Hand-over after Tuesday's visit to the rental chain.

They run flying parks and rent freestyle drones by the hour to learners and small film crews. They want a ready-built 5-inch FPV quadcopter, flown through a live video picture, and will take 2,000 a year. Renters crash them, and plug packs in up to thirty times a day. Worn and burnt battery contacts are their main complaint about the present fleet.

What it has to work with:
- Their 6S packs: 22.2 V, 260 g, 75 mm long, held by 20 mm straps, with an XT60 plug that takes up to 60 N to pull.
- Their digital video set: a camera 20 mm wide with two M2 threads 6 mm apart on each side, and a transmitter of 30.5 x 32.5 x 15.3 mm with M1.6 threads on a 25.5 mm square. Control comes over the same link.
- A 150 g action camera with the usual two-finger foot and M5 cross bolt.
- Their carrying case: the pocket is 340 x 300 x 75 mm. The craft goes in with propellers on and free to turn, without pack or action camera.

What they ask for:
- Under 900 g ready to fly, with pack and action camera.
- 15 N of thrust from each propeller in short bursts.
- Live camera adjustable from level to 35 degrees up at the counter, without swapping parts.
- A fall from 2 m onto hard ground should break nothing but propellers.
- If a crash does break the structure that carries a motor, counter staff must replace it with hand tools and no soldering.
- Plugging in a pack must not spark enough to burn the contacts.
- They fly on dry days only.

They compare offers on price. We need a works cost under 280 dollars without the video set. How it is made, and by whom, is open.

## Design

**What the flying asks of the frame**

The worst flight load is 15 N upward at each motor. With a 260 g pack and a 150 g camera the craft may weigh 900 g, so 60 N of thrust is nearly seven times its weight. At the lower mass that I expect, the pull is over seven g, which puts about 20 N on the deck under the pack and 12 N on the action-camera mount. A 2 m fall brings 0.9 x 9.81 x 2 = 18 J. Unplugging pulls 60 N on the battery socket.

**A wide motor rectangle, not a square**

The propellers sweep 129.4 mm. The deck has to hold the pack, and it lies at the height of the blades, so the discs must leave room between them. A square layout with a 221 mm diagonal has 156 mm sides and leaves only 27 mm between left and right discs. The deck is 39.2 mm wide there. I use 175 mm across by 135 mm along, with the same diagonal. That leaves 45.6 mm between the discs, 3.2 mm from blade tip to deck on each side, and 5.6 mm between front and rear discs.

The swept size is 304 x 264 mm. The price is that the front blades reach ahead of the camera and may show at the edges of a wide picture; the customer has yet to be asked about that.

**Four loose arms under the lower deck**

A one-piece lower frame has fewer screws, but one broken arm scraps it. I use four separate arms. Each is forked: the main strut runs to a centre post and a thinner one to an end post. Both roots are clamped between the 2.5 mm bottom plate and 2 mm braces by M3 screws that run on into the 20 mm aluminium posts. Nothing on the arm is countersunk, so one outline turned over serves both hands.

If the main strut works alone, 15 N x 78.7 mm bends the net section at its root screw (5.8 x 6 mm) to 34 MPa.

**Laminate that the crashes demand**

Carbon-epoxy sheet is the stiff, tough choice. Phenolic laminate costs far less and breaks in bending at about 100 MPa, three times the flight stress. But a phenolic strut of about 4,000 mm3 would store roughly 0.3 J before it breaks, against 18 J in the fall. A main strut alone would also give 2.4 mm at 15 N, which may disturb the flight controller's tuning. So all frame sheets are carbon-epoxy: arms 6 mm, plates 2.5 mm, braces and camera cheeks 2 mm.

Carbon has six times the strength and eight times the stiffness. The main strut alone gives 2.4 / 8 = 0.3 mm, but it still stores only 0.3 x 6^2 / 8 = 1.4 J, so the arm must also grow, its section worked out for the fall and proven in drops. Carbon costs more, and the 66 cm3 of sheet weigh 13 g more than in phenolic. It also conducts, so the leads wear sleeves where they cross its edges.

The sheets are routed, which needs no tooling at 2,000 sets. It asks for window corners of at least the cutter's radius, hence 1.1 mm, and for relief at the roots and slots of the cheek tabs.

**Rotors**

The propeller sits directly on an outrunner with a bought 22 x 7 mm stator wound for 1,750 rpm/V. At 15 N the ideal power is 15^1.5 / sqrt(2 x 1.2 x 0.0131) = 327 W. With a figure of merit of 0.6 that becomes 545 W, or 0.17 N m at 30,000 rpm. The motor gives 0.11 N m continuously and 0.22 N m at its 40 A peak, so full thrust is a burst rating.

The bell and base are turned and milled 7075-T6. A mild steel ring closes the field behind 14 magnets. The shaft is 42CrMo4 at 32 HRC: titanium saves a few grams but costs more. It runs in two 4 x 9 x 4 bearings. Thrust pulls through the lower end screw, a washer and an O-ring on the lower bearing, 15 N against a static rating of about 220 N. The O-ring takes up end play, but lets the rotor rise a little under thrust. The windings are open for cooling, which dry days allow.

**Soft and moulded parts**

TPU guards wrap the arm tips. Metal sleeves carry the motor screws' force through them, so the joint does not relax. TPU also makes the action-camera mount and the antenna's mount. The tray and the socket's holder and seat, which sit beside heavy-current joints, are flame-retardant glass-filled nylon. Propellers are polycarbonate. All of these are injection moulded with draft; each tool makes 2,000 to 4,000 pieces a year, which has to pay for it in the costing. The wire covers have a constant section, so they are sawn from polycarbonate profile and need no mould.

**Plugging in thirty times a day**

Three 220 uF capacitors would draw a hard spark from a bare plug. A small board between socket and speed controller opens the current slowly. It closes a tray ahead of the stack, and two of the capacitors lie beneath it.

The socket stands upright and fixed, so that renters pull on the frame and not on wires. Its holder passes the 60 N to two M2 screws, 30 N each, and these pull a seat up against the underside of the deck.

**Camera tilt by loosening screws**

A servo adds mass and breaks. Instead, the camera hangs between two cheeks in silicone inserts. It turns on its lower screws while the upper ones run in curved slots, whose ends stop it at 0 and 40 degrees. At 10 g the 8.3 g camera, with its mass about 3 mm off the axis, asks for some 2.5 N mm. Four screws squeezing the inserts by 0.25 mm have to hold that.

Near 30 degrees the lens hood swings out to 14.6 mm ahead of the cage's middle. Cheeks with an even front would end at 12.9 mm and let it strike first, so their chins reach 15.6 mm. Beside the lens the cheeks stand at most 2.1 mm ahead of its front. From there that is 80 degrees off its axis, against 77.5 for the edge of a 155-degree picture; the lens's pupil lies deeper, so they may still show.

**Antenna, boards and leads**

The transmitter sits aft, with 4.7 mm above it. Standing upright on the same foot, 29 mm up, the antenna would reach 77 mm, over the case's 75. Leaned back to 40 degrees above level it reaches 66 mm, and it ends 18 mm short of the propellers' rearmost reach.

The speed controller and flight controller stand in the middle on silicone grommets. Three leads from each motor run along the arm under a cover and, in a thin braided sleeve, over the bottom plate's edge. The socket's two leads are sleeved too, as they pass 0.6 mm under the edge of the deck's window. The 3.2 mm power leads arch over the anti-spark board so that they can give with the grommets. The camera lead has slack for the tilt.

**Assembly and repair**

The stack's screws, the tray and the transmitter go on the bottom plate first. Arms, braces and posts follow in a nest, then guards, motors and boards. The camera cage and tail mount drop in from above. The socket is soldered while the deck is open, and the top plate comes down over it. Propellers go on last.

To change an arm, staff undo three motor screws and two root screws, holding the posts with pliers, pull off the guard, peel the wire cover off and slide the arm out. The motor stays on its leads. At the rear the antenna's mount covers the end posts, so for a rear arm the deck and that mount come off first.

**Check against the brief**

- Size 304 x 264 x 66 mm in a pocket of 340 x 300 x 75 mm: met.
- Ready to fly, 408 + 260 + 150 = 818 g of 900 with the present arms, by the model's masses and without straps: open until a craft with the stouter ones is weighed.
- 15 N a propeller: within the motor's peak by the sum above; to be tested. All four together draw about 120 A, twice what the XT60 carries continuously, so only for seconds; the flight controller must enforce that, and the contacts' heating is to be measured.
- Pack: 87 mm of deck behind the socket holder for 75 mm, and 23 mm slots for the straps: met in length. The width, not given, must stay under the 45.6 mm between the blades.
- Video set and action camera: screws 6 mm apart for the camera, 20 mm of height for the 15.3 mm transmitter on its 25.5 mm square, 3.2 mm gaps and a 5.2 mm hole for the foot: met.
- Tilt 0 to 40 degrees, for 0 to 35: open at level, where the lens barrel, in soft inserts, clears the lower cross post by only 0.2 mm. That post has to move down. Holding it in hard flight: to be tested.
- 2 m fall: missed. Arms will break. The cheeks' chins shield the lens hood when the nose comes down square, but if the craft leans some 8 degrees or more onto its back, the hood can strike first. Cheeks that cover it there would stand in the picture when the camera looks up, so their upper shape has to be worked out. So has a landing on the antenna or a motor shaft.
- Arm change without solder: met, though a rear arm takes longer.
- Plug pull of 60 N: 30 N is light for an M2 screw (14 MPa, where A2 stainless yields at 210 or more), and plugging in loads the same two screws through the seat. The socket's ribs and the deck are to be tested. Contact wear from sparks: to be tested. Wear from plugging, up to 11,000 times a year: not shown. It needs the maker's figure for contact life, and a socket that changes without soldering.
- Dry days only: the open motors rely on it.
- Works cost: not costed. The steel shaft, the single arm outline and the sawn covers serve it; carbon sheet works against it.

Two more weak spots are mine. With the camera level, the cheeks' chins may show in the lower corners of the picture. The outer blades stay 1.2 mm thick so that our moulder can fill them, and that adds drag. The cheeks must be reshaped to the real picture, and the drag measured with the thrust.

**What comes next**

The model that follows still has the slender arms and no cover for the hood's upper side, and it may not be released so. With these and the points above mended the craft must be costed and weighed again; 82 g are in hand. Above 280 dollars, the customer must choose between the price and the fall.

design.py (build123d, millimetres) builds the pieces and their assembly, and ends with product, the parts list, where each made piece names the folder of its shop programs. Its other words: bodies: what moves as one, the first standing still; joins: how the copies of a body hold; joints: a tree, each at 0 in the pose drawn; holds_by: the pair that keeps a setting, or hand, or load; stops: copies that meet at the end of a range; cables: drawn only; order: each copy with the way it comes from, and how far; show: about six seconds of the product at work; carries: the load of its use; yearly: how many are made in a year; spec: the ratings, loads, sizes and flows of such a product; drives: what moves each axis; tools: tool points with their payload; balances: it walks, flies, swims or balances. Part 1 of 2:

FILE: design.py
"""5-inch 6S freestyle quadcopter with a truss frame. Nose toward -y, +x the craft's left."""
import functools
import math

from build123d import *


# ---- Axes and decks
MOTOR_X, MOTOR_Y = 87.5, 67.5
REACH = math.hypot(MOTOR_X, MOTOR_Y)
ARM_ANGLE = math.degrees(math.atan2(MOTOR_Y, MOTOR_X))
ARM_T, PLATE_T, BRACE_T, CHEEK_T = 6, 2.5, 2, 2
POST_D, POST_L, POST_THREAD = 4.5, 20, 7
CENTRE_POST_X, CENTRE_POST_Y = 25.2, 19.4
END_POST_X, END_POST_Y = 16, MOTOR_Y
GUARD_FLOOR, GUARD_WALL, GUARD_PLAY, GUARD_MOUTH = 2, 1.1, 0.05, 15.5
LIMITER_D, LIMITER_L, LIMITER_HOLE = 4.5, GUARD_FLOOR, 4.4  # metal sleeves carry the M3 screws' force through the soft mouldings
BUTTON_HEADS = {2: (3.5, 1.3, 1.3), 2.5: (4.7, 1.4, 1.5), 3: (5.7, 1.65, 2)}  # diameter, height, key
CAP_HEADS = {1.6: (3, 1.6, 1.5), 2: (3.8, 2, 1.5)}
SUNK_D, SUNK_RIM, SINK_D = 5.7, 0.1, 5.9  # DIN 7991 M3 head at its lower limit, and its countersink
Z_GUARD = BUTTON_HEADS[3][1]  # the craft stands on the motor screws
Z_ARM = Z_GUARD + GUARD_FLOOR
Z_BRACE = Z_ARM - BRACE_T
Z_MOTOR = Z_ARM + ARM_T
Z_DECK = Z_MOTOR + PLATE_T
Z_TOP = Z_DECK + POST_L
Z_ROOF = Z_TOP + PLATE_T
M3_HOLE, M2_HOLE, M16_HOLE, TAPPING_HOLE, TAPPING_PILOT = 3.2, 2.2, 1.8, 2.4, 1.8
CORNER_R = 1.1  # windows keep the router's radius
DRAFT = 0.6

# ---- Arm: origin on the motor axis, +x outward, +y toward the nearer end of the craft
ROOT_W, TIP_W, STRUT_W, STRUT_EYE_R = 9, 7.4, 6.2, 3.7
TONGUE_W, TONGUE_L, STRUT_FOOT = 6.4, 10.5, -42.9
PAD_R, LOBE_R, LOBE_REACH, LOBE_ANGLE = 7.4, 3.3, 21.2, 45
HEEL_R, HEEL_REACH, HEEL_ANGLE = 4.6, 9.6, 135
ARM_CORNER_R, FORK_R, NECK_R = 1.6, 7, 14
MOTOR_PCD = 16  # four M3 on a 16 mm circle, as on 22xx motors
MOTOR_SCREW_ANGLES = (-LOBE_ANGLE, LOBE_ANGLE, HEEL_ANGLE)
SHAFT_RELIEF_D = 5
COVER_L, COVER_W, COVER_TOP_W, COVER_H, COVER_WALL, COVER_START = 42.5, 7.6, 6.2, 4.8, 0.8, -22

# ---- Plates: half outlines and windows as (x, y)
EYE_R, BRACE_EYE_R, END_BRACE_W = 3.6, 4.5, 7.5
WAIST_X, FLANK = 22.6, (21, 43)
TOP_TAIL_Y, TOP_NOSE_Y = 68.7, -62
STRAP_SLOT_X, STRAP_SLOT_L, STRAP_SLOT_W = 15.2, 23, 3  # for 20 mm battery straps
STRAP_WINDOW = [(13.6, 20.2), (21, 25.6), (16.4, 46.5), (13.6, 46.5)]
SIDE_VENT = [(7.2, -5.6), (7.2, 5.6), (3.6, 1.8), (3.6, -1.8)]
LEAD_WINDOW = [(-13, -19.3), (13, -19.3), (0, -9)]
SHIELD_WINDOW = [(0, 9), (7.2, 16), (7.2, 33.5), (0, 23.5), (-7.2, 33.5), (-7.2, 16)]
TAIL_VENT = [(0, 30.8), (7.4, 39.6), (-7.4, 39.6)]
TAIL_OVAL_Y, TAIL_OVAL, TAIL_SLOT_Y, TAIL_SLOT = 46.5, (13, 7), (55.2, 60), (13, 2.4)
NOSE = [(19.6, -END_POST_Y), (16.2, -83), (10, -83)]
NOSE_NOTCH_Y = -76.7
BAY_Y, BAY_PATTERNS = 42.5, (20, 25.5, 30.5)  # the three usual square patterns for video units
STACK_PITCH, WIDE_STACK_PITCH = 20, 30.5
BAY_SIDE_WINDOW = [(6.3, 42.6), (20.6, 28.8), (15.2, 52.4)]
BAY_END_WINDOW = [(0, 48.6), (14, 63), (-14, 63)]
DIAMOND_WINDOW = [(0, 7), (14.6, 21.6), (0, 36.3), (-14.6, 21.6)]
STACK_SIDE_WINDOW = [(7, 0), (19.4, -10.6), (19.4, 10.6)]
BRACE_WAIST_X, BRACE_WAIST_Y = 24, 18.6
BRACE_SIDE_WINDOW = [(7.3, 0), (20.4, -10.6), (19, 0), (20.4, 10.6)]
BRACE_END_WINDOW = [(0, 5.4), (11.2, 14.2), (0, 13.2), (-11.2, 14.2)]

# ---- Camera cage: cheek sizes as (y, z) from midway between the camera's screws; the lower screws are the tilt axis
CAGE_Y, CAGE_Z, TILT, TILT_RANGE = -84.5, Z_DECK + 15.8, 20, (0, 40)
CAGE_W, CROSS_POST_D, CROSS_POST_THREAD, CROSS_POST_BORE = 23, 3.5, 5, 7
CROSS_POSTS = [(4.3, 13), (-8.4, -9.8)]
CHEEK_BROW, CHEEK_FRONT, CHEEK_CHIN = (5, 16.3), (-10.3, 5.6), (-15.6, -12.2)  # the chin reaches past the lens hood at every tilt
CHEEK_JAW, CHEEK_TOE_Y, CHEEK_NECK_Y, CHEEK_BACK_Y, CHEEK_EYE_R = (-3.5, -13.6), 1.5, 12.8, 19, 2.6
CHEEK_WINDOW = [(7.6, -11.2), (14.8, -11.2), (14.8, -4.4)]
TAB_Y, TAB_L, TAB_H, TAB_PLAY, RELIEF_D = -76.3, 5.6, 2.2, 0.05, 1.7
CHEEK_NIP = 0.04  # each shoulder stands proud of the posts, so that the plates clamp the cage
TOP_TAB_Y, TOP_TAB_L, GUSSET_ROOT, GUSSET_TIP = -62, 4, 6, 2  # a second tab stands in the top plate
INSERT_R, INSERT_SPAN, INSERT_LIP, INSERT_HOLE, SPARE_SLOT = 5.5, 6.6, 1, 2.05, (5.4, 1.8)
INSERT_SQUEEZE, FLANGE_SQUEEZE = 0.25, 0.05  # the screws' heads clamp the camera; the flanges alone only steady it
CAMERA_W, CAMERA_H, CAMERA_BACK, CAMERA_FRONT, CAMERA_SCREWS, CAMERA_THREAD = 20, 19.5, 11, 2.5, 6, 3.5
CAMERA_BEVEL, CAMERA_SEAMS, CAMERA_STEP, CAMERA_PLUG = 3.4, (-8.6, 1.7), 0.6, (6.4, 2)
BARREL_D, BARREL_END, BARREL_NECK_D, LENS_D, LENS_SEAT = 17.6, 5.4, 16, 12.4, 7.6
HOOD_D, HOOD_START, HOOD_RIM, HOOD_END, PETAL_END, PETAL_W = 19.4, 8.4, 9.5, 10.1, 11.8, 9
INSERT_FLANGE = (CAGE_W - CAMERA_W) / 2 + FLANGE_SQUEEZE

# ---- Motor 2207, 12 slots and 14 poles: heights from the arm's top face
FOOT_D, FOOT_H, FOOT_R, BASE_HUB_D, STATOR_SEAT_D = 5.2, 4, 2.1, 13.4, 12.4
BEARING_BORE, BEARING_D, BEARING_W, INNER_RING_D = 4, 9, 4, 5.6  # 684ZZ
LOWER_BEARING_Z, UPPER_BEARING_Z, SHOULDER_BORE, BASE_MOUTH_D, BEARING_PRESS = 4.2, 10, 7.8, 9.4, 0.012  # N7 seats, with retaining compound
TUBE_TOP = UPPER_BEARING_Z + BEARING_W
STATOR_D, STATOR_H, STATOR_BORE, STATOR_Z, SLOTS = 22, 7, 11, 6.6, 12
YOKE_D, TOOTH_W, SHOE_T, SLOT_GAP, COIL_W, COIL_OVER = 13.6, 1.6, 0.8, 1.3, 3.4, 1.2
POLES, AIR_GAP, MAGNET_T, MAGNET_ARC, RING_WALL, GLUE = 14, 0.2, 1, 18, 1.1, 0.06
RING_BORE = STATOR_D + 2 * (AIR_GAP + MAGNET_T)
BELL_BORE = RING_BORE + 2 * RING_WALL
BELL_Z, RING_TOP, WEB_Z, SEAT_Z, SEAT_D = 5.6, 13.6, 15.2, 18.8, 11
MAGNET_H, COMB_BORE, COMB_DEPTH, COMB_REACH, COMB_R = 8, 22.6, 0.8, 13, 1.05  # a toothed rim in the bell spaces the magnets and stops their ends
MAGNET_Z = RING_TOP + COMB_DEPTH - MAGNET_H
BELL_SIDE = [(13.7, BELL_Z), (14.4, 10), (13.5, 15), (12.7, 16.4), (11.4, 17.2)]
BELL_CROWN_Z, WINDOW_Z, SPOKE_PAIRS, SPOKE_R = 18.2, WEB_Z - 0.2, 5, 0.8
BELL_WIDE_WINDOW = [(6.1, 0), (12.4, -5.3), (11, 0), (12.4, 5.3)]
BELL_NARROW_WINDOW = [(6.1, -2.7), (10.6, -2.35), (10.6, 2.35), (6.1, 2.7)]
HUB_BORE, PRESS, COLLAR_D, NECK_D, NECK_H, JOURNAL_PLAY = 5.5, 0.03, 6.8, 5.2, 0.4, 0.01
SHAFT_D, SHAFT_TOP, SHAFT_THREAD, SHAFT_HOLLOW_D, SHAFT_HOLLOW_L = 5, 33, 9, 2.5, 5  # M5 propeller shaft, solid where the nut pulls
ORING_CORD, ORING_SQUEEZED, WASHER_T, END_THREAD, END_BORE = 1, 0.8, 0.5, 5.5, 7.5
SHAFT_Z = LOWER_BEARING_Z - ORING_SQUEEZED
LEAD_IN, EDGE = 0.3, 0.15

# ---- Propeller 5.1 x 3.5, three blades
HUB_D, HUB_H, HUB_HOLE, BLADES, CAMBER = 11.6, 6.2, 5.1, 3, 0.045
# The mould fills no long wall under 1.0, so the outer blade stays 1.2 thick and tapers only in its last fifth
TRAILING_EDGE = 0.4
AEROFOIL = [(0, 0.85), (0.1, 0.95), (0.3, 1), (0.6, 1), (0.8, 0.97), (0.88, 0.85), (0.94, 0.52), (1, 0)]  # share of the chord, and how full the section is there
BLADE = [  # radius, leading edge (ahead, up), trailing edge (ahead, up), thickness
    (9, (4.6, 5.9), (-4.9, 0.7), 2.4),
    (13, (6, 6.4), (-6.2, 0.4), 1.9),
    (19, (7, 6.6), (-6.8, 0.3), 1.55),
    (27, (7.1, 6.3), (-6.4, 0.6), 1.4),
    (37, (6.2, 5.6), (-5.7, 1.3), 1.3),
    (48, (4.7, 4.5), (-5.2, 1.7), 1.25),
    (57, (3.2, 3.8), (-5.1, 1.8), 1.2),
    (62, (1.8, 3.4), (-5.2, 1.8), 1.2),
    (64.5, (-1, 2.8), (-5.2, 1.8), 1.2),
]
BLADE_ROOT = [(3, (4.6, 3.9), (-4.6, 1.7), 3.2), (5.8, (4.1, 4.7), (-4.2, 1.1), 2.8), (7.2, (4.1, 5.3), (-4.3, 0.9), 2.6), BLADE[0]]
ROOT_BLEND = {3: (0.9, 0), 5.8: (0.5, 1), 7.2: (0.1, 0.5)}  # radius: how far each face swells toward the hub, and how closely the section wraps round it
BLADE_ANGLES = {1: 87.5, -1: 90}
NUT_FLANGE_D, NUT_FLANGE_H, NUT_AF, NUT_HEX_H, NUT_H = 11.8, 1, 8, 4.7, 6.8  # DIN 6926 M5

# ---- Action-camera mount: 32 x 32 base, three prongs with an M5 cross hole
MOUNT_PITCH, MOUNT_T, MOUNT_WAIST, MOUNT_NOTCH, MOUNT_EAR_L = 2 * END_POST_X, 2.5, (14, 4), 7, 7
MOUNT_Y = -END_POST_Y + MOUNT_PITCH / 2
MOUNT_PAD, MOUNT_PAD_Y, MOUNT_PAD_H, MOUNT_PAD_WAIST, MOUNT_PAD_BOW = (24, 28), 1, 2, 9.6, 40
PRONG_Y, PRONG_Z, PRONG_R, PRONG_FOOT, PRONGS_W = 4, 8.8, 7.2, 19, 18
FINGER_T, FINGER_GAP, FINGER_R, BOLT_HOLE, BOLT_BOSS_D, BOLT_BOSS_H = 3, 3.2, 7.6, 5.2, 10.5, 0.7
FACING_R, FACING_SPAN, FACING_Z, FACING_CORNER, FACING_H = 6.5, 13, 5, 2, 0.35  # a three-cornered pad on each outer prong
BOLT_NUT_AF, BOLT_NUT_H = 8, 2.5  # pocket for the bolt's M5 nut
PRESS_NUT_D, PRESS_NUT_H, PRESS_NUT_SHANK = 5.6, 1.5, 4.2  # its knurled shank fills the plate, and the screw's sleeve seats on it

# ---- Battery socket XT60 and its holder
SOCKET_Y, SOCKET_W, SOCKET_T, SOCKET_H, SOCKET_PINS, SOCKET_RIB = -25, 15.6, 8, 15.4, 7.2, (0.8, 2.5)
SOCKET_BEVEL, SOCKET_DEPTH, SOCKET_WALL, PIN_D = 2.2, 7.5, 0.7, 3.5
CUP_D, CUP_L, SOCKET_WINDOW = 4, 6.4, (16.4, 10.4)
WINDOW_PLAY, NUT_EAR_D, NUT_EAR_X, NUT_EAR_WEB, HOLDER_NUT_D, HOLDER_NUT_L = 0.25, 7, 6.2, 1, 3, 3
SKIRT_W, SKIRT_T, SKIRT_H = 13.6, 1.3, 5  # covers the socket's cups from behind
HOLDER_W, HOLDER_T, HOLDER_H, HOLDER_R = 19, 12.8, 9.7, 2.2
HOLDER_SCREW_X, HOLDER_SCREW_Y, HOLDER_BOSS_D, HOLDER_PLAY = 10.6, -1, 5, 0.15

# ---- Tail mount and antenna: (y, z) from the rear posts' feet
SLEEVE_D, TAIL_WALL, TAIL_FRONT, TAIL_BACK, TAIL_BACK_W, TAIL_POCKET_W = 7.2, 2, -1, 8.6, 25, 22
TAIL_FOOT, TAIL_KNEE_Z, TAIL_SHOULDER_Z, TAIL_ROOF = (3.6, 1.4), 7.9, 11.9, 1.2
ANTENNA_RISE, ANTENNA_Z = 40, 16.7
ANTENNA_Y = TAIL_BACK - (ANTENNA_Z - TAIL_SHOULDER_Z) * math.tan(math.radians(ANTENNA_RISE))
SMA_PITCH, SMA_FLANGE, SMA_D = 12.2, (16, 5.6, 2), 6.4  # the holes of a two-hole SMA flange
ANTENNA_THREAD, ANTENNA_BORE, PIGTAIL_D = 4, 2, 0.8  # the antenna's two pigtails run through its threaded foot
ANTENNA_FOOT = TAIL_WALL + SMA_FLANGE[2]
TAIL_HOLES = [(-SMA_PITCH / 2, M2_HOLE), (0, SMA_D + 0.1), (SMA_PITCH / 2, M2_HOLE)]
ANTENNA_PROFILE = [(2.7, 0), (2.7, 6.8), (1.8, 7), (1.8, 25.4), (2.8, 25.6), (2.8, 28), (4.2, 30), (8.2, 31), (8.2, 47.8)]

# ---- Stack, front tray and video transmitter
BOARD_T, GROMMET_HOLE, GROMMET_D, GROMMET_LIP, SPACER_D, SPACER_L = 1.6, 4, 5, 1.35, 3, 5
M2_NUT_AF, M2_NUT_H, M2_LOCK_NUT_H, GROMMET_SQUEEZE = 4, 1.6, 2.2, 0.3
GROMMET_H = BOARD_T + 2 * GROMMET_LIP
Z_ESC = Z_DECK + M2_NUT_H + GROMMET_LIP
Z_FC = Z_ESC + GROMMET_H + SPACER_L
ESC_HALF = [(9.5, -25.5), (9.5, -18), (12.5, -18), (17, -13.5), (17, -10.5), (15.6, -5.5), (15.6, 5.5), (17, 10.5), (17, 13.5), (12.5, 18)]
PHASE_PAD, PHASE_PITCH, PHASE_HOLE = (13.1, 14.3), 2.3, 1.2
HARNESS_Y, USB_X, RADIO_SOCKET_Y, VIDEO_SOCKET_Y = 14.6, -9.9, -12.6, 12.6  # the boards' sockets
CAN_Y, CAN_D, CAN_L, CAN_PITCH, CAN_HOLE = -21.2, 8, 10, 3.5, 0.9
CAN_SEAT, CAN_CLEAR, LEAD_HOLE, LEAD_LAND = 0.5, 1.1, 2.8, (3.8, 5)  # the can stands on an insulating seat, clear of the battery lands
BATTERY_PAD = (CAN_D / 2 + CAN_CLEAR + LEAD_LAND[0] / 2, -22.4)
FC_W, FC_L, BOARD_R = 27, 32, 2
TRAY_W, TRAY_L, TRAY_H, TRAY_WALL, TRAY_EAR_D, TRAY_EAR_H, TAPPING_L = 19, 28.6, 7.3, 1.3, 5, 3.6, 6
TRAY_NOTCH_Y, TRAY_NOTCH_L, TRAY_NOTCH_Z = 2, 20, 5.5
TRAY_FLOOR, TRAY_RIB_Y, TRAY_RIB_T, TRAY_BOSS_Y, TRAY_BOSS_D = 0.9, -3.7, 1.1, 11.7, 4.4
CREST_Y, CREST_H = -34.5, 4.4  # the highest point of the speed controller's two leads, over the anti-spark board
SPARK_PLUS, SPARK_MINUS = (2.2, -6.2), (6, -10.8)  # both pairs of leads start in the board's front half, so that they are long enough to give
BULK_X, BULK_Y, BULK_D, BULK_L, BULK_PITCH, BULK_BEND, CAN_WIRE_D = 4.8, 10.3, 6.3, 12, 2.5, 1.3, 0.6  # two more cans lie in the tray
VTX_W, VTX_L, VTX_H, VTX_FOOT, VTX_LID = 30.5, 32.5, 13, 0.8, (29, 20.5, 1.5)
VENT_PITCH, VENT_SIZE, VENT_DEPTH = 2.65, (5.2, 0.9), 1
VENT_ROWS, VENT_BAND = [(0, 3.4, 9, 0), (-3.3, 9, 8, -2)], (21.6, 5)  # a row's middle, height and count, and the middle of the band that trims its ends
VTX_PORTS = [((8.4, 10.2), 1.7), ((10, 8), 1)]  # link button and status light
PHASE_WIRE_D, POWER_WIRE_D, SIGNAL_WIRE_D = 1.7, 3.2, 0.7
PLUG_Z, PLUG_DEPTH = 1.5, 2.6  # JST SH: the wires' height over the board, and from a socket's middle to its mouth
VOLTS, AMPS = 22.2, 60  # six cells, and what the XT60 carries

UP = (Align.CENTER, Align.CENTER, Align.MIN)
DOWN = (Align.CENTER, Align.CENTER, Align.MAX)
SIDES, LANES = (1, -1), (-1, 0, 1)
CORNERS = {"front left": (1, -1), "front right": (-1, -1), "rear right": (-1, 1), "rear left": (1, 1)}
CENTRE_POSTS = [(x * CENTRE_POST_X, y * CENTRE_POST_Y) for x, y in CORNERS.values()]
END_POSTS = [(x * END_POST_X, y * END_POST_Y) for x, y in CORNERS.values()]
MOUNT_REAR_SCREWS = [(x * END_POST_X, MOUNT_Y + MOUNT_PITCH / 2) for x in SIDES]
HOLDER_SCREWS = [(x * HOLDER_SCREW_X, SOCKET_Y + HOLDER_SCREW_Y) for x in SIDES]
TRAY_BOSSES = [(0, y * TRAY_BOSS_Y) for y in SIDES]
SPARK_IN = [(-SPARK_PLUS[0], SPARK_PLUS[1]), SPARK_MINUS]  # plus, then minus
SPARK_OUT = [(-x, y) for x, y in SPARK_IN]
BULK_LEADS = [(side * (BULK_X - pole * BULK_PITCH / 2), BULK_Y) for side in SIDES for pole in SIDES]  # plus is the inner lead


# ---- Sketch helpers
def polar(radius, angle):
    return radius * math.cos(math.radians(angle)), radius * math.sin(math.radians(angle))


def square(pitch, y=0):
    """The four holes of a square pattern about (0, y)."""
    return [(sx * pitch / 2, y + sy * pitch / 2) for sx, sy in CORNERS.values()]


def flipped(points, sx=1, sy=1):
    return [(sx * x, sy * y) for x, y in points]


def on_arm(x, y):
    """A point of the rear left quarter, in the arm's own axes."""
    along, across = polar(1, ARM_ANGLE)
    return x * along + y * across - REACH, y * along - x * across


def nearest(sketch, *points):
    return [sketch.vertices().sort_by_distance((*p, 0))[0] for p in points]


def window(points, radius=CORNER_R):
    """A polygon with round corners."""
    with BuildSketch(mode=Mode.PRIVATE) as shape:
        with BuildLine():
            Polyline(*points, close=True)
        make_face()
        fillet(shape.vertices(), radius)
    return upward(shape.sketch)


def bowed_window(points, radius=CORNER_R):
    """A triangle (apex, corner, middle of the base, corner) with a bowed base and round corners."""
    with BuildSketch(mode=Mode.PRIVATE) as shape:
        with BuildLine():
            Polyline(points[3], points[0], points[1])
            ThreePointArc(*points[1:])
        make_face()
        fillet(shape.vertices(), radius)
    return upward(shape.sketch)


def upward(sketch):
    face = sketch.face()
    return face if face.normal_at().Z > 0 else -face


def lobe(start, start_r, end, end_r):
    """Two circles and the straight flanks that touch both."""
    way = math.degrees(math.atan2(end[1] - start[1], end[0] - start[0]))
    flank = math.degrees(math.acos((start_r - end_r) / math.dist(start, end)))
    rim = lambda centre, r, angle: Vector(centre) + Vector(polar(r, way + angle))
    with BuildSketch(mode=Mode.PRIVATE) as shape:
        with BuildLine():
            ThreePointArc(rim(end, end_r, -flank), rim(end, end_r, 0), rim(end, end_r, flank))
            Line(rim(end, end_r, flank), rim(start, start_r, flank))
            ThreePointArc(rim(start, start_r, flank), rim(start, start_r, 180), rim(start, start_r, -flank))
            Line(rim(start, start_r, -flank), rim(end, end_r, -flank))
        make_face()
    return upward(shape.sketch)


def scalloped(radius, stations):
    """An outline, anticlockwise, of round eyes (centre, through): a hollow arc runs from each eye through a point to the next, tangent to both."""
    def scallop(a, through, b):
        middle, out = (a + b) / 2, Vector(b.Y - a.Y, a.X - b.X).normalized()
        near, far = 0, 5000
        for _ in range(60):
            centre = middle + out * (near + far) / 2
            near, far = ((near + far) / 2, far) if (centre - a).length - radius > (centre - through).length else (near, (near + far) / 2)
        return a + (centre - a).normalized() * radius, through, b + (centre - b).normalized() * radius

    arcs = [scallop(Vector(a), Vector(through), Vector(b)) for (a, through), (b, _) in zip(stations, stations[1:] + stations[:1])]
    with BuildSketch(mode=Mode.PRIVATE) as shape:
        with BuildLine():
            for arc, following in zip(arcs, arcs[1:] + arcs[:1]):
                hollow = ThreePointArc(*arc)
                TangentArc(arc[2], following[0], tangent=hollow % 1)
        make_face()
    return upward(shape.sketch)


def turned(points):
    """A half section of (radius, z) points, to revolve about z."""
    with BuildSketch(Plane.XZ, mode=Mode.PRIVATE) as section:
        with BuildLine():
            Polyline(*points, close=True)
        make_face()
    return section.sketch


def core_pin(d, length):
    """A drafted hole that widens upward from d."""
    with BuildPart(mode=Mode.PRIVATE) as pin:
        Cone(d / 2, d / 2 + length * math.tan(math.radians(DRAFT)), length, align=UP)
    return pin.part


def phase_pad(lane):
    """One of the three motor pads at the speed controller's rear left corner."""
    step = polar(lane * PHASE_PITCH, 135)
    return PHASE_PAD[0] + step[0], PHASE_PAD[1] + step[1]


def tab_slots(y, length):
    """A dog-bone slot for each cheek's tab."""
    with BuildSketch(mode=Mode.PRIVATE) as slots:
        with Locations(*[(x * (CAGE_W + CHEEK_T) / 2, y) for x in SIDES]):
            Rectangle(CHEEK_T + TAB_PLAY, length + TAB_PLAY)
            with GridLocations(0, length + TAB_PLAY - RELIEF_D, 1, 2):
                SlotCenterToCenter(CHEEK_T + TAB_PLAY, RELIEF_D)
    return slots.sketch


def deck_outline(nose_y, tail_y):
    """The waisted outline that both plates share, with an eye at each post."""
    front_left, front_right, rear_right, rear_left = END_POSTS
    left_fore, right_fore, right_aft, left_aft = CENTRE_POSTS
    return scalloped(EYE_R, [
        (front_left, (FLANK[0], -FLANK[1])), (left_fore, (WAIST_X, 0)), (left_aft, FLANK), (rear_left, (0, tail_y)),
        (rear_right, (-FLANK[0], FLANK[1])), (right_aft, (-WAIST_X, 0)), (right_fore, (-FLANK[0], -FLANK[1])), (front_right, (0, nose_y))])


# ---- Frame
@functools.cache
def arm_outline():
    root, eye = on_arm(CENTRE_POST_X, CENTRE_POST_Y), on_arm(END_POST_X, END_POST_Y)
    with BuildSketch(mode=Mode.PRIVATE) as shape:
        add(lobe((root[0], 0), ROOT_W / 2, (0, 0), TIP_W / 2))
        add(lobe((root[0] - TONGUE_L, 0), TONGUE_W / 2, (root[0], 0), TONGUE_W / 2))
        add(lobe((STRUT_FOOT, 0), STRUT_W / 2, eye, STRUT_EYE_R))
        for side in SIDES:
            add(lobe((0, 0), PAD_R, polar(LOBE_REACH, side * LOBE_ANGLE), LOBE_R))
        # The outer lobe's flank runs on into the main strut
        flank = math.degrees(math.acos((PAD_R - LOBE_R) / LOBE_REACH))
        touch = Vector(polar(PAD_R, -LOBE_ANGLE - flank))
        Polygon((0, 0), touch + Vector(polar(PAD_R, -LOBE_ANGLE - flank - 90)), touch, align=None)
        add(lobe((0, 0), HEEL_R, polar(HEEL_REACH, HEEL_ANGLE), HEEL_R))
        fillet(nearest(shape, (STRUT_FOOT + STRUT_W / 3, ROOT_W / 2)), FORK_R)
        fillet(nearest(shape, (-PAD_R, -TIP_W / 2)), NECK_R)
        notches = [(PAD_R + 1, 0), (-1, PAD_R + 1), (-HEEL_REACH - 1, TIP_W / 2), (STRUT_FOOT - STRUT_W, ROOT_W / 2)]
        fillet(nearest(shape, *notches, *[(root[0] - TONGUE_W / 2, s * TONGUE_W / 2) for s in SIDES]), ARM_CORNER_R)
    return upward(shape.sketch)


def make_arm():
    """Forked arm; turned over, it is the arm of the other hand."""
    with BuildPart() as arm:
        extrude(arm_outline(), ARM_T)
        with Locations(on_arm(CENTRE_POST_X, CENTRE_POST_Y), on_arm(END_POST_X, END_POST_Y), *[polar(MOTOR_PCD / 2, a) for a in MOTOR_SCREW_ANGLES]):
            Hole(M3_HOLE / 2)
        Hole(SHAFT_RELIEF_D / 2)
    return arm.part


def make_bottom_plate():
    with BuildPart() as plate:
        with BuildSketch() as outline:
            add(deck_outline(TOP_NOSE_Y, TOP_TAIL_Y))
            with Locations((0, END_POST_Y)):
                Rectangle(2 * END_POST_X, 2 * EYE_R)
            with BuildLine():
                Polyline(NOSE[2], NOSE[1], NOSE[0], (0, TOP_NOSE_Y + 1), *flipped(NOSE, -1))
                ThreePointArc(flipped(NOSE, -1)[2], (0, NOSE_NOTCH_Y), NOSE[2])
            make_face()
            fillet(nearest(outline, *NOSE[1:], *flipped(NOSE[1:], -1)), 2)
            for side in SIDES:
                add(window(flipped(STACK_SIDE_WINDOW, side)), mode=Mode.SUBTRACT)
                add(window(flipped(DIAMOND_WINDOW, 1, side)), mode=Mode.SUBTRACT)
                add(window(flipped(BAY_END_WINDOW, 1, side)), mode=Mode.SUBTRACT)
            for corner in CORNERS.values():
                add(window(flipped(BAY_SIDE_WINDOW, *corner)), mode=Mode.SUBTRACT)
            add(tab_slots(TAB_Y, TAB_L), mode=Mode.SUBTRACT)
        extrude(amount=PLATE_T)
        with Locations(*CENTRE_POSTS, *END_POSTS):
            Hole(M3_HOLE / 2)
        spare = [p for y in SIDES for pitch in BAY_PATTERNS[::2] for p in square(pitch, y * BAY_Y) if abs(p[1]) < BAY_Y + BAY_PATTERNS[1] / 2]
        with Locations(*square(STACK_PITCH), *square(WIDE_STACK_PITCH), *spare):
            Hole(M2_HOLE / 2)
        with Locations(*square(BAY_PATTERNS[1], -BAY_Y)):
            Hole(TAPPING_HOLE / 2)
        with Locations(*square(BAY_PATTERNS[1], BAY_Y)):
            Hole(M16_HOLE / 2)
    return plate.part


def make_top_plate():
    with BuildPart() as plate:
        with BuildSketch():
            add(deck_outline(TOP_NOSE_Y, TOP_TAIL_Y))
            with GridLocations(2 * STRAP_SLOT_X, 0, 2, 1):
                SlotOverall(STRAP_SLOT_L, STRAP_SLOT_W, rotation=90, mode=Mode.SUBTRACT)
            for points in (LEAD_WINDOW, SHIELD_WINDOW, TAIL_VENT, *[flipped(w, x) for w in (STRAP_WINDOW, SIDE_VENT) for x in SIDES]):
                add(window(points), mode=Mode.SUBTRACT)
            with Locations((0, TAIL_OVAL_Y)):
                SlotOverall(*TAIL_OVAL, mode=Mode.SUBTRACT)
            with Locations(*[(0, y) for y in TAIL_SLOT_Y]):
                SlotOverall(*TAIL_SLOT, mode=Mode.SUBTRACT)
            # The battery socket passes through, so that the plate lifts off with the leads in place; this opens into the lead window
            front, back = SOCKET_Y - SOCKET_WINDOW[1] / 2, LEAD_WINDOW[0][1] + 2 * CORNER_R
            with Locations((0, (front + back) / 2)):
                RectangleRounded(SOCKET_WINDOW[0], back - front, CORNER_R, mode=Mode.SUBTRACT)
            add(tab_slots(TOP_TAB_Y, TOP_TAB_L), mode=Mode.SUBTRACT)
        extrude(amount=PLATE_T)
        with Locations(*[(*p, PLATE_T) for p in CENTRE_POSTS + END_POSTS[2:]]):
            CounterSinkHole(M3_HOLE / 2, SINK_D / 2, counter_sink_angle=90)
        with Locations(*END_POSTS[:2]):
            Hole(M3_HOLE / 2)
        with Locations(*MOUNT_REAR_SCREWS):
            Hole(PRESS_NUT_SHANK / 2)
        with Locations(*HOLDER_SCREWS):
            Hole(M2_HOLE / 2)
    return plate.part


def make_centre_brace():
    """Drawn with its countersinks up; it is fitted face down."""
    left_fore, right_fore, right_aft, left_aft = CENTRE_POSTS
    with BuildPart() as brace:
        with BuildSketch():
            add(scalloped(BRACE_EYE_R, [(left_fore, (BRACE_WAIST_X, 0)), (left_aft, (0, BRACE_WAIST_Y)),
                           (right_aft, (-BRACE_WAIST_X, 0)), (right_fore, (0, -BRACE_WAIST_Y))]))
            for side in SIDES:
                add(bowed_window(flipped(BRACE_SIDE_WINDOW, side)), mode=Mode.SUBTRACT)
                add(bowed_window(flipped(BRACE_END_WINDOW, 1, side)), mode=Mode.SUBTRACT)
        extrude(amount=BRACE_T)
        with Locations(*[(*p, BRACE_T) for p in CENTRE_POSTS]):
            CounterSinkHole(M3_HOLE / 2, SINK_D / 2, counter_sink_angle=90)
    return brace.part


def make_end_brace():
    with BuildPart() as brace:
        with BuildSketch():
            SlotCenterToCenter(2 * END_POST_X, END_BRACE_W)
        extrude(amount=BRACE_T)
        with Locations(*[(x * END_POST_X, 0, BRACE_T) for x in SIDES]):
            CounterSinkHole(M3_HOLE / 2, SINK_D / 2, counter_sink_angle=90)
    return brace.part


def make_post():
    with BuildPart() as post:
        Cylinder(POST_D / 2, POST_L, align=UP)
        chamfer(post.edges().filter_by(GeomType.CIRCLE), EDGE)
        Hole(2.5 / 2)
        with Locations((0, 0, 0), (0, 0, POST_L - POST_THREAD)):
            Cylinder(3 / 2, POST_THREAD, align=UP, mode=Mode.SUBTRACT)
    return post.part


# ---- Camera cage
def insert_outline(grow=0):
    """Two merged circles along the camera's axis, the first round the camera's screws."""
    with BuildSketch(mode=Mode.PRIVATE) as shape:
        with Locations((0, 0), (INSERT_SPAN, 0)):
            Circle(INSERT_R + grow)
        fillet(nearest(shape, *[(INSERT_SPAN / 2, s * INSERT_R) for s in SIDES]), 1)
    return upward(shape.sketch)


def make_cheek():
    """Drawn flat: x runs aft and y up."""
    floor, ceiling, tab, top_tab = Z_DECK - CHEEK_NIP - CAGE_Z, Z_TOP + CHEEK_NIP - CAGE_Z, TAB_Y - CAGE_Y, TOP_TAB_Y - CAGE_Y
    root, tip = (CHEEK_BACK_Y, ceiling - GUSSET_ROOT), (top_tab + TOP_TAB_L / 2, ceiling - GUSSET_TIP)
    with BuildPart() as cheek:
        with BuildSketch() as outline:
            with BuildLine():
                ThreePointArc(CHEEK_BROW, CHEEK_FRONT, CHEEK_CHIN)
                Polyline(CHEEK_CHIN, CHEEK_JAW, (CHEEK_TOE_Y, floor), (CHEEK_BACK_Y, floor), root, tip, (tip[0], ceiling), (CHEEK_NECK_Y, ceiling), CHEEK_BROW)
            make_face()
            fillet(nearest(outline, CHEEK_BROW, CHEEK_CHIN), CHEEK_EYE_R)
            fillet(nearest(outline, CHEEK_JAW), 10)
            fillet(nearest(outline, (CHEEK_NECK_Y, ceiling), (CHEEK_BACK_Y, floor), root, tip), CORNER_R)
            with Locations((tab, floor)):
                Rectangle(TAB_L, 2 * TAB_H)
                with GridLocations(TAB_L + RELIEF_D, 0, 2, 1):
                    Circle(RELIEF_D / 2, mode=Mode.SUBTRACT)
            with Locations((top_tab, ceiling)):
                Rectangle(TOP_TAB_L, TAB_H, align=(Align.CENTER, Align.MIN))
                with Locations((-(TOP_TAB_L + RELIEF_D) / 2, 0)):
                    Circle(RELIEF_D / 2, mode=Mode.SUBTRACT)
            add(window(CHEEK_WINDOW), mode=Mode.SUBTRACT)
            add(insert_outline().rotate(Axis.Z, -TILT), mode=Mode.SUBTRACT)
        extrude(amount=CHEEK_T)
        with Locations(*CROSS_POSTS):
            Hole(M2_HOLE / 2)
    return cheek.part


def make_left_insert():
    """Soft plug for the cheek's window. The camera turns on its lower screw, and the ends of the upper screw's slot stop it."""
    pivot = (0, -CAMERA_SCREWS / 2)
    with BuildPart() as insert:
        extrude(insert_outline(), CHEEK_T)
        extrude(insert_outline(INSERT_LIP), -INSERT_FLANGE)
        with BuildSketch():
            with Locations(pivot):
                Circle(INSERT_HOLE / 2)
            SlotArc(Edge.make_circle(CAMERA_SCREWS, Plane(pivot), 90 + TILT - TILT_RANGE[1], 90 + TILT - TILT_RANGE[0]), INSERT_HOLE)
            with Locations((INSERT_SPAN, 0)):
                SlotOverall(*SPARE_SLOT)
        extrude(amount=CHEEK_T, both=True, mode=Mode.SUBTRACT)
    return insert.part


def make_right_insert():
    with BuildPart() as insert:
        add(make_left_insert())
        mirror(about=Plane.XZ, mode=Mode.REPLACE)
    return insert.part


def make_cross_post():
    with BuildPart() as post:
        Cylinder(CROSS_POST_D / 2, CAGE_W, align=UP)
        chamfer(post.edges().filter_by(GeomType.CIRCLE), EDGE)
        for d, depth in ((2, CROSS_POST_THREAD), (1.6, CROSS_POST_BORE)):
            with Locations((0, 0, 0), (0, 0, CAGE_W - depth)):
                Cylinder(d / 2, depth, align=UP, mode=Mode.SUBTRACT)
    return post.part


def make_camera():
    """Looks along +z; its screws run along x."""
    with BuildPart() as camera:
        # The housing, and the covers that stand out of it at both ends
        for (start, end), step in ((CAMERA_SEAMS, 0), ((-CAMERA_BACK, CAMERA_FRONT), CAMERA_STEP)):
            with BuildSketch(Plane.XY.offset(start)) as section:
                Rectangle(CAMERA_W - 2 * step, CAMERA_H - 2 * step)
                chamfer(section.vertices(), CAMERA_BEVEL)
            extrude(amount=end - start)
        chamfer(camera.faces().sort_by(Axis.Z)[0].edges(), CAMERA_STEP)
        with Locations((0, 0, CAMERA_SEAMS[0])):
            Box(CAMERA_PLUG[0], CAMERA_H / 2, CAMERA_PLUG[1], align=(Align.CENTER, Align.MAX, Align.MAX))
        barrel, neck, hood = BARREL_D / 2, BARREL_NECK_D / 2, HOOD_D / 2
        revolve(turned([(0, CAMERA_FRONT), (barrel, CAMERA_FRONT), (barrel, BARREL_END - 0.4), (neck, BARREL_END), (neck, HOOD_START), (hood, HOOD_RIM),
                        (hood, HOOD_END), (hood - 1, HOOD_END), (hood - 1, HOOD_END - 0.3), (LENS_D / 2 + 1.2, HOOD_END - 0.3), (LENS_D / 2 + 0.8, HOOD_END - 0.6),
                        (LENS_D / 2, HOOD_END - 0.6), (LENS_D / 2, LENS_SEAT), (0, LENS_SEAT)]))
        with BuildSketch(Plane.XY.offset(HOOD_END)):
            Circle(hood)
            Circle(hood - 1, mode=Mode.SUBTRACT)
            Rectangle(PETAL_W, 2 * HOOD_D, mode=Mode.INTERSECT)
        extrude(amount=PETAL_END - HOOD_END)
        fillet([e for e in camera.edges().group_by(Axis.Z)[-1] if e.geom_type == GeomType.LINE], 1.4)
        for side in SIDES:
            with Locations(Plane.YZ.offset(side * CAMERA_W / 2)), GridLocations(CAMERA_SCREWS, 0, 2, 1):
                Cylinder(2 / 2, 2 * CAMERA_THREAD, mode=Mode.SUBTRACT)
    return camera.part


def make_camera_lens():
    with BuildPart() as lens:
        with BuildSketch(Plane.XZ):
            with BuildLine():
                Polyline((0, HOOD_END + 0.4), (0, LENS_SEAT), (LENS_D / 2, LENS_SEAT), (LENS_D / 2, HOOD_END - 1))
                TangentArc((0, HOOD_END + 0.4), (LENS_D / 2, HOOD_END - 1), tangent=(1, 0))
            make_face()
        revolve()
    return lens.part


# ---- Motor
def make_motor_base():
    tube, seat, upper = (STATOR_BORE - GLUE) / 2, (BEARING_D - BEARING_PRESS) / 2, LOWER_BEARING_Z + BEARING_W
    with BuildPart() as base:
        with BuildSketch() as feet:
            Circle(BASE_HUB_D / 2)
            for side in SIDES:
                SlotCenterToCenter(MOTOR_PCD, FOOT_D, rotation=side * LOBE_ANGLE)
            fillet([v for v in feet.vertices() if abs(math.hypot(v.X, v.Y) - BASE_HUB_D / 2) < 0.01 and min(abs(v.X), abs(v.Y)) > 1], FOOT_R)
        extrude(amount=FOOT_H)
        revolve(turned([(0, FOOT_H), (STATOR_SEAT_D / 2, FOOT_H), (STATOR_SEAT_D / 2, STATOR_Z), (tube, STATOR_Z), (tube, TUBE_TOP - LEAD_IN), (tube - LEAD_IN, TUBE_TOP), (0, TUBE_TOP)]))
        # Two bearing seats with a shoulder between them
        revolve(turned([(0, 0), (BASE_MOUTH_D / 2, 0), (BASE_MOUTH_D / 2, LOWER_BEARING_Z - 2 * LEAD_IN), (seat, LOWER_BEARING_Z), (seat, upper), (SHOULDER_BORE / 2, upper),
                        (SHOULDER_BORE / 2, UPPER_BEARING_Z), (seat, UPPER_BEARING_Z), (seat, TUBE_TOP - LEAD_IN), (seat + EDGE, TUBE_TOP), (0, TUBE_TOP)]), mode=Mode.SUBTRACT)
        with PolarLocations(MOTOR_PCD / 2, 4, LOBE_ANGLE):
            Hole(3 / 2)
    return base.part


def bell_windows():
    return [bowed_window(BELL_WIDE_WINDOW, SPOKE_R), window(BELL_NARROW_WINDOW, SPOKE_R).rotate(Axis.Z, 180 / SPOKE_PAIRS)]


def magnet_pocket():
    """A gap between two teeth of the bell's rim; the cutter's corners lie behind the magnet."""
    half = [(x, x * math.tan(math.radians(MAGNET_ARC / 2)) + GLUE) for x in (COMB_BORE / 2 - 3 * COMB_R, COMB_REACH)]
    return window(half + flipped(half, 1, -1)[::-1], COMB_R)


def make_bell():
    with BuildPart() as bell:
        with BuildSketch(Plane.XZ):
            with BuildLine():
                ThreePointArc(*BELL_SIDE[:3])
                ThreePointArc(*BELL_SIDE[2:])
                Polyline(BELL_SIDE[-1], (SEAT_D / 2, BELL_CROWN_Z), (SEAT_D / 2, SEAT_Z), (HUB_BORE / 2, SEAT_Z), (HUB_BORE / 2, WEB_Z + EDGE), (HUB_BORE / 2 + EDGE, WEB_Z),
                         (COMB_BORE / 2, WEB_Z), (COMB_BORE / 2, RING_TOP), (BELL_BORE / 2, RING_TOP), (BELL_BORE / 2, BELL_Z + LEAD_IN), (BELL_BORE / 2 + EDGE, BELL_Z), BELL_SIDE[0])
            make_face()
        revolve()
        with BuildSketch(Plane.XY.offset(RING_TOP)), PolarLocations(0, POLES):
            add(magnet_pocket())
        extrude(amount=COMB_DEPTH, mode=Mode.SUBTRACT)
        # Ten cooling windows leave five forked spokes
        with BuildSketch(Plane.XY.offset(WINDOW_Z)), PolarLocations(0, SPOKE_PAIRS):
            add(bell_windows())
        extrude(amount=SEAT_Z - WINDOW_Z, mode=Mode.SUBTRACT)
    return bell.part


def shaft_profile():
    """The shaft's outside as (radius, z), from its lower end up."""
    journal, seat, top = (BEARING_BORE - JOURNAL_PLAY) / 2, (HUB_BORE + PRESS) / 2, SHAFT_D / 2
    return [(journal - 0.2, SHAFT_Z), (journal, SHAFT_Z + LEAD_IN), (journal, TUBE_TOP), (NECK_D / 2, TUBE_TOP), (NECK_D / 2, TUBE_TOP + NECK_H), (COLLAR_D / 2, TUBE_TOP + NECK_H),
            (COLLAR_D / 2, WEB_Z), (seat, WEB_Z), (seat, SEAT_Z - 0.8), (top, SEAT_Z - LEAD_IN), (top, SHAFT_TOP - 0.5), (top - 0.5, SHAFT_TOP)]

def make_motor_shaft():
    with BuildPart() as shaft:
        revolve(turned([(0, SHAFT_Z), *shaft_profile(), (0, SHAFT_TOP)]))
        with Locations((0, 0, SHAFT_TOP)):
            Cylinder(SHAFT_HOLLOW_D / 2, SHAFT_HOLLOW_L, align=DOWN, mode=Mode.SUBTRACT)
        with Locations((0, 0, SHAFT_Z)):  # M2.5 for the retaining screw
            Cylinder(2.5 / 2, END_THREAD, align=UP, mode=Mode.SUBTRACT)
            Cylinder(2.05 / 2, END_BORE, align=UP, mode=Mode.SUBTRACT)
    return shaft.part


def sleeve(outside, bore, length):
    with BuildPart() as part:
        Cylinder(outside / 2, length, align=UP)
        Hole(bore / 2)
    return part.part


def make_flux_ring():
    with BuildPart() as ring:
        Cylinder((BELL_BORE - GLUE) / 2, RING_TOP - BELL_Z, align=UP)
        chamfer(ring.edges().sort_by(Axis.Z)[-1], LEAD_IN)
        Hole(RING_BORE / 2)
    return ring.part


def make_magnet():
    inner, outer = STATOR_D / 2 + AIR_GAP, (RING_BORE - GLUE) / 2
    with BuildPart() as magnet:
        with BuildSketch() as section:
            with BuildLine():
                arcs = [CenterArc((0, 0), radius, -MAGNET_ARC / 2, MAGNET_ARC) for radius in (inner, outer)]
                for end in (0, 1):
                    Line(*[arc @ end for arc in arcs])
            make_face()
            chamfer(section.vertices().sort_by(Axis.X)[-2:], EDGE)
        extrude(amount=MAGNET_H, dir=(0, 0, 1))
    return magnet.part


def make_stator_core():
    with BuildPart() as core:
        with BuildSketch():
            Circle(STATOR_D / 2)
            Circle(STATOR_D / 2 - SHOE_T, mode=Mode.SUBTRACT)
            with PolarLocations(STATOR_D / 2, SLOTS, 180 / SLOTS):
                Rectangle(4 * SHOE_T, SLOT_GAP, mode=Mode.SUBTRACT)
            Circle(YOKE_D / 2)
            with PolarLocations((YOKE_D + STATOR_D - SHOE_T) / 4, SLOTS):
                Rectangle((STATOR_D - YOKE_D) / 2, TOOTH_W)
            Circle(STATOR_BORE / 2, mode=Mode.SUBTRACT)
        extrude(amount=STATOR_H)
    return core.part


def make_stator_winding():
    """Twelve coils and the ring of wires that links them."""
    start, end = YOKE_D / 2 + 0.2, STATOR_D / 2 - SHOE_T - 0.2
    with BuildPart() as coil:
        with BuildSketch(Plane.YZ.offset(start)):
            with Locations((0, STATOR_H / 2)):
                RectangleRounded(COIL_W, STATOR_H + 2 * COIL_OVER, COIL_OVER)
                Rectangle(TOOTH_W, STATOR_H, mode=Mode.SUBTRACT)
        extrude(amount=end - start)
    with BuildPart() as winding:
        with PolarLocations(0, SLOTS):
            add(coil.part)
        revolve(turned([(start - 0.3, -0.8), (start + 0.4, -0.8), (start + 0.4, -0.2), (start - 0.3, -0.2)]))
    return winding.part


def make_bearing_inner():
    return sleeve(INNER_RING_D, BEARING_BORE, BEARING_W)


def make_bearing_outer():
    """Outer ring with its two shields."""
    outside, land, shield = BEARING_D / 2, SHOULDER_BORE / 2 - 0.1, INNER_RING_D / 2 + 0.1
    with BuildPart() as ring:
        revolve(turned([(land, 0), (outside, 0), (outside, BEARING_W), (land, BEARING_W), (land, BEARING_W - 0.3), (shield, BEARING_W - 0.3), (shield, 0.3), (land, 0.3)]))
    return ring.part


def make_o_ring():
    with BuildPart() as ring:
        Torus((BEARING_BORE + ORING_CORD) / 2, ORING_CORD / 2)
    return ring.part


def make_shaft_washer():
    return sleeve(6, 2.7, WASHER_T)


# ---- Propellers
def camber_point(row, share, lift=0):
    """A point of a blade section: share of the chord from the leading edge, lift square to the mean line."""
    radius, lead, trail, _ = row
    chord, bow = Vector(0, trail[0] - lead[0], trail[1] - lead[1]), Vector(0, 0, 4 * CAMBER * math.dist(lead, trail))
    square_to_line = (chord + bow * (1 - 2 * share)).cross(Vector(1, 0, 0)).normalized()
    _, y, z = Vector(0, *lead) + chord * share + bow * share * (1 - share) + square_to_line * lift
    wrap = ROOT_BLEND.get(radius, (0, 0))[1]
    return Vector(math.sqrt(radius ** 2 - wrap * y ** 2), y, z)


def blade_section(row):
    """A cambered aerofoil with a round nose and a tapered tail, at which the mould parts."""
    shares = [share for share, _ in AEROFOIL]
    halves = [(TRAILING_EDGE + (row[3] - TRAILING_EDGE) * full) / 2 + ROOT_BLEND.get(row[0], (0, 0))[0] for _, full in AEROFOIL]
    nose, tail = (halves[end] / math.dist(*row[1:3]) for end in (0, -1))
    back, face = ([camber_point(row, nose + share * (1 - nose - tail), side * half) for share, half in zip(shares, halves)] for side in SIDES)
    return Wire([Edge.make_spline(back, parameters=shares), Edge.make_three_point_arc(back[-1], camber_point(row, 1), face[-1]),
                 Edge.make_spline(face, parameters=shares), Edge.make_three_point_arc(face[0], camber_point(row, 0), back[0])])


@functools.cache
def make_propeller_ccw():
    with BuildPart() as propeller:
        with BuildSketch():
            Circle(HUB_D / 2)
        extrude(amount=HUB_H, taper=DRAFT)
        with PolarLocations(0, BLADES):
            for rows in (BLADE_ROOT, BLADE):
                add(Solid.make_loft([blade_section(row) for row in rows]))
        add(core_pin(HUB_HOLE, HUB_H), mode=Mode.SUBTRACT)
    return propeller.part


def make_propeller_cw():
    with BuildPart() as propeller:
        add(make_propeller_ccw())
        mirror(about=Plane.XZ, mode=Mode.REPLACE)
    return propeller.part


def make_propeller_nut():
    with BuildPart() as nut:
        with BuildSketch():
            RegularPolygon(NUT_AF / 2, 6, major_radius=False)
        extrude(amount=NUT_HEX_H)
        revolve(turned([(0, 0), (NUT_AF, 0), (NUT_AF, NUT_HEX_H - 2), (NUT_AF / 2, NUT_HEX_H), (0, NUT_HEX_H)]), mode=Mode.INTERSECT)
        revolve(turned([(0, 0), (NUT_FLANGE_D / 2, 0), (NUT_FLANGE_D / 2, NUT_FLANGE_H * 0.7), (NUT_AF / 2 - 0.2, NUT_FLANGE_H * 1.6), (NUT_AF / 2 - 0.2, NUT_H), (0, NUT_H)]))
        fillet(nut.edges().group_by(Axis.Z)[-1], 0.9)
        Hole(SHAFT_D / 2)
    return nut.part


# ---- Mouldings
def tip_outline(grow, mouth):
    """The arm's tip, grown all round and cut off at the mouth."""
    with BuildSketch(mode=Mode.PRIVATE) as shape:
        add(arm_outline())
        offset(amount=grow)
        split(bisect_by=Plane.YZ.offset(-mouth))
    return upward(shape.sketch)


def guard_outside():
    rim = GUARD_FLOOR + ARM_T
    with BuildPart(mode=Mode.PRIVATE) as outside:
        extrude(tip_outline(GUARD_PLAY + GUARD_WALL, GUARD_MOUTH).translate((0, 0, rim)), rim, dir=(0, 0, -1))
        draft(outside.faces().filter_by(lambda f: abs(f.normal_at().Z) < 0.01), Plane.XY.offset(rim), -DRAFT)
    return outside.part


@functools.cache
def make_guard_a():
    """Shoe for the rear left and front right arm tips."""
    with BuildPart() as guard:
        add(guard_outside())
        with BuildPart(mode=Mode.SUBTRACT) as pocket:
            extrude(tip_outline(GUARD_PLAY, GUARD_MOUTH + 2).translate((0, 0, GUARD_FLOOR)), ARM_T + 1)
            draft(pocket.faces().filter_by(lambda f: abs(f.normal_at().Z) < 0.01), Plane.XY.offset(GUARD_FLOOR), -DRAFT)
        with Locations(*[polar(MOTOR_PCD / 2, a) for a in MOTOR_SCREW_ANGLES]):
            Hole(LIMITER_HOLE / 2)
    return guard.part


def make_guard_b():
    with BuildPart() as guard:
        add(make_guard_a())
        mirror(about=Plane.XZ, mode=Mode.REPLACE)
    return guard.part


def cover_section(inset=0):
    foot, top = COVER_W / 2 - inset, COVER_TOP_W / 2 - inset
    return [(-foot, inset), (foot, inset), (foot, COVER_H * 0.6), (top, COVER_H - inset), (-top, COVER_H - inset), (-foot, COVER_H * 0.6)]


def make_wire_cover():
    with BuildPart() as cover:
        with BuildSketch(Plane.YZ):
            Polygon(*cover_section(), align=None)
            Polygon(*cover_section(COVER_WALL), align=None, mode=Mode.SUBTRACT)
        extrude(amount=COVER_L)
    return cover.part


def mount_cross_hole():
    """What the two side cores form in the action-camera mount: the bolt's hole and the nut's pocket."""
    with BuildPart(mode=Mode.PRIVATE) as cores:
        with Locations(Plane.YZ), Locations((PRONG_Y, PRONG_Z)):
            Cylinder(BOLT_HOLE / 2, 4 * MOUNT_PITCH)
        with BuildSketch(Plane.YZ.offset(-PRONGS_W / 2 - BOLT_BOSS_H + BOLT_NUT_H)), Locations((PRONG_Y, PRONG_Z)):
            RegularPolygon(BOLT_NUT_AF / 2, 6, major_radius=False)
        extrude(amount=-MOUNT_PITCH)
    return cores.part


def make_action_mount(cross_hole=True):
    eyes, slope = square(MOUNT_PITCH), math.tan(math.radians(DRAFT))
    front_left, front_right, rear_right, rear_left = eyes
    top, foot = PRONG_Z + PRONG_R, MOUNT_T + MOUNT_PAD_H
    with BuildPart() as prongs:
        with BuildSketch(Plane.YZ):
            add(lobe((PRONG_Y, 0), PRONG_FOOT / 2 + 0.6, (PRONG_Y, PRONG_Z), PRONG_R))
            with Locations((PRONG_Y, MOUNT_T)):
                Rectangle(2 * PRONG_FOOT, 2 * top, align=(Align.CENTER, Align.MIN), mode=Mode.INTERSECT)
        extrude(amount=PRONGS_W / 2, both=True)
        with BuildSketch(Plane.XZ):
            Trapezoid(PRONGS_W, top + 1, 90 - DRAFT, align=(Align.CENTER, Align.MIN))
        extrude(amount=MOUNT_PITCH, both=True, mode=Mode.INTERSECT)
        with BuildSketch(Plane.YZ):
            for side in SIDES:
                add(lobe((PRONG_Y, PRONG_Z), FACING_R, (PRONG_Y + side * FACING_SPAN / 2, FACING_Z), FACING_CORNER))
            with Locations((PRONG_Y, FACING_Z)):
                SlotCenterToCenter(FACING_SPAN, 2 * FACING_CORNER)
        extrude(amount=PRONGS_W / 2 + FACING_H, both=True)
        with Locations(Plane.YZ), Locations((PRONG_Y, PRONG_Z)):
            Cylinder(BOLT_BOSS_D / 2, PRONGS_W + 2 * BOLT_BOSS_H)
    with BuildPart() as gaps:
        with BuildSketch(Plane.YZ):
            with Locations((PRONG_Y, PRONG_Z)):
                Circle(FINGER_R)
            with Locations((PRONG_Y, foot)):
                Rectangle(2 * PRONG_FOOT, top, align=(Align.CENTER, Align.MIN))
        extrude(amount=PRONGS_W / 2, both=True)
        with BuildSketch(Plane.XZ), GridLocations(FINGER_T + FINGER_GAP, 0, 2, 1):
            half, flare = FINGER_GAP / 2 - slope * PRONG_Z / 2, slope * 2 * top
            Polygon((-half, 0), (half, 0), (half + flare, 2 * top), (-half - flare, 2 * top), align=None)
        extrude(amount=MOUNT_PITCH, both=True, mode=Mode.INTERSECT)
    with BuildPart() as mount:
        ear_left, ear_right = [(x, y + MOUNT_EAR_L) for x, y in (front_left, front_right)]
        extrude(scalloped(EYE_R, [(front_left, (END_POST_X + EYE_R - 0.1, front_left[1] + MOUNT_EAR_L / 2)), (ear_left, MOUNT_WAIST), (rear_left, (0, MOUNT_PITCH / 2 + EYE_R - 0.8)),
                                  (rear_right, (-MOUNT_WAIST[0], MOUNT_WAIST[1])), (ear_right, (0.1 - END_POST_X - EYE_R, front_left[1] + MOUNT_EAR_L / 2)),
                                  (front_right, (0, MOUNT_NOTCH - MOUNT_PITCH / 2))]), MOUNT_T)
        with BuildSketch(Plane.XY.offset(MOUNT_T)), Locations((0, MOUNT_PAD_Y)):
            RectangleRounded(*MOUNT_PAD, 3)
        pad = extrude(amount=MOUNT_PAD_H, taper=45, mode=Mode.PRIVATE)
        with Locations(*[(side * (MOUNT_PAD_WAIST + MOUNT_PAD_BOW), PRONG_Y, MOUNT_T) for side in SIDES]):
            pad -= Cone(MOUNT_PAD_BOW, MOUNT_PAD_BOW + MOUNT_PAD_H, MOUNT_PAD_H, align=UP, mode=Mode.PRIVATE)
        add(pad & extrude(mount.faces().sort_by(Axis.Z)[-1], MOUNT_PAD_H, mode=Mode.PRIVATE))
        add(prongs.part)
        add(gaps.part, mode=Mode.SUBTRACT)
        with Locations(*eyes):
            Hole(LIMITER_HOLE / 2)
        if cross_hole:
            add(mount_cross_hole(), mode=Mode.SUBTRACT)
    return mount.part


def socket_outline(grow=0):
    """The XT60's keyed outline: square at the plus end, bevelled at the minus end."""
    w, t = SOCKET_W / 2 + grow, SOCKET_T / 2 + grow
    return window([(-w, t), (-w, -t), (w - SOCKET_BEVEL, -t), (w, SOCKET_BEVEL - t), (w, t - SOCKET_BEVEL), (w - SOCKET_BEVEL, t)], 0.5)


def make_socket_holder():
    with BuildPart() as holder:
        with BuildSketch() as outline:
            RectangleRounded(HOLDER_W, HOLDER_T, HOLDER_R)
            with Locations((0, HOLDER_SCREW_Y)):
                SlotCenterToCenter(2 * HOLDER_SCREW_X, HOLDER_BOSS_D)
            fillet(nearest(outline, *[(x * HOLDER_W / 2, HOLDER_SCREW_Y + y * HOLDER_BOSS_D / 2) for x, y in CORNERS.values()]), 0.6)
        extrude(amount=HOLDER_H)
        draft(holder.faces().filter_by(lambda f: abs(f.normal_at().Z) < 0.01), Plane.XY, DRAFT)
        extrude(socket_outline(HOLDER_PLAY + 0.1), HOLDER_H, taper=DRAFT, mode=Mode.SUBTRACT)
        # A step bears on the socket's ribs
        Box(SOCKET_PINS + 2 * HOLDER_PLAY, SOCKET_T + 2 * (SOCKET_RIB[0] + HOLDER_PLAY), SOCKET_RIB[1], align=UP, mode=Mode.SUBTRACT)
        with Locations(*[Pos(x * HOLDER_SCREW_X, HOLDER_SCREW_Y, HOLDER_H) * Rot(180, 0, 0) for x in SIDES]):
            add(core_pin(M2_HOLE, HOLDER_H), mode=Mode.SUBTRACT)
    return holder.part
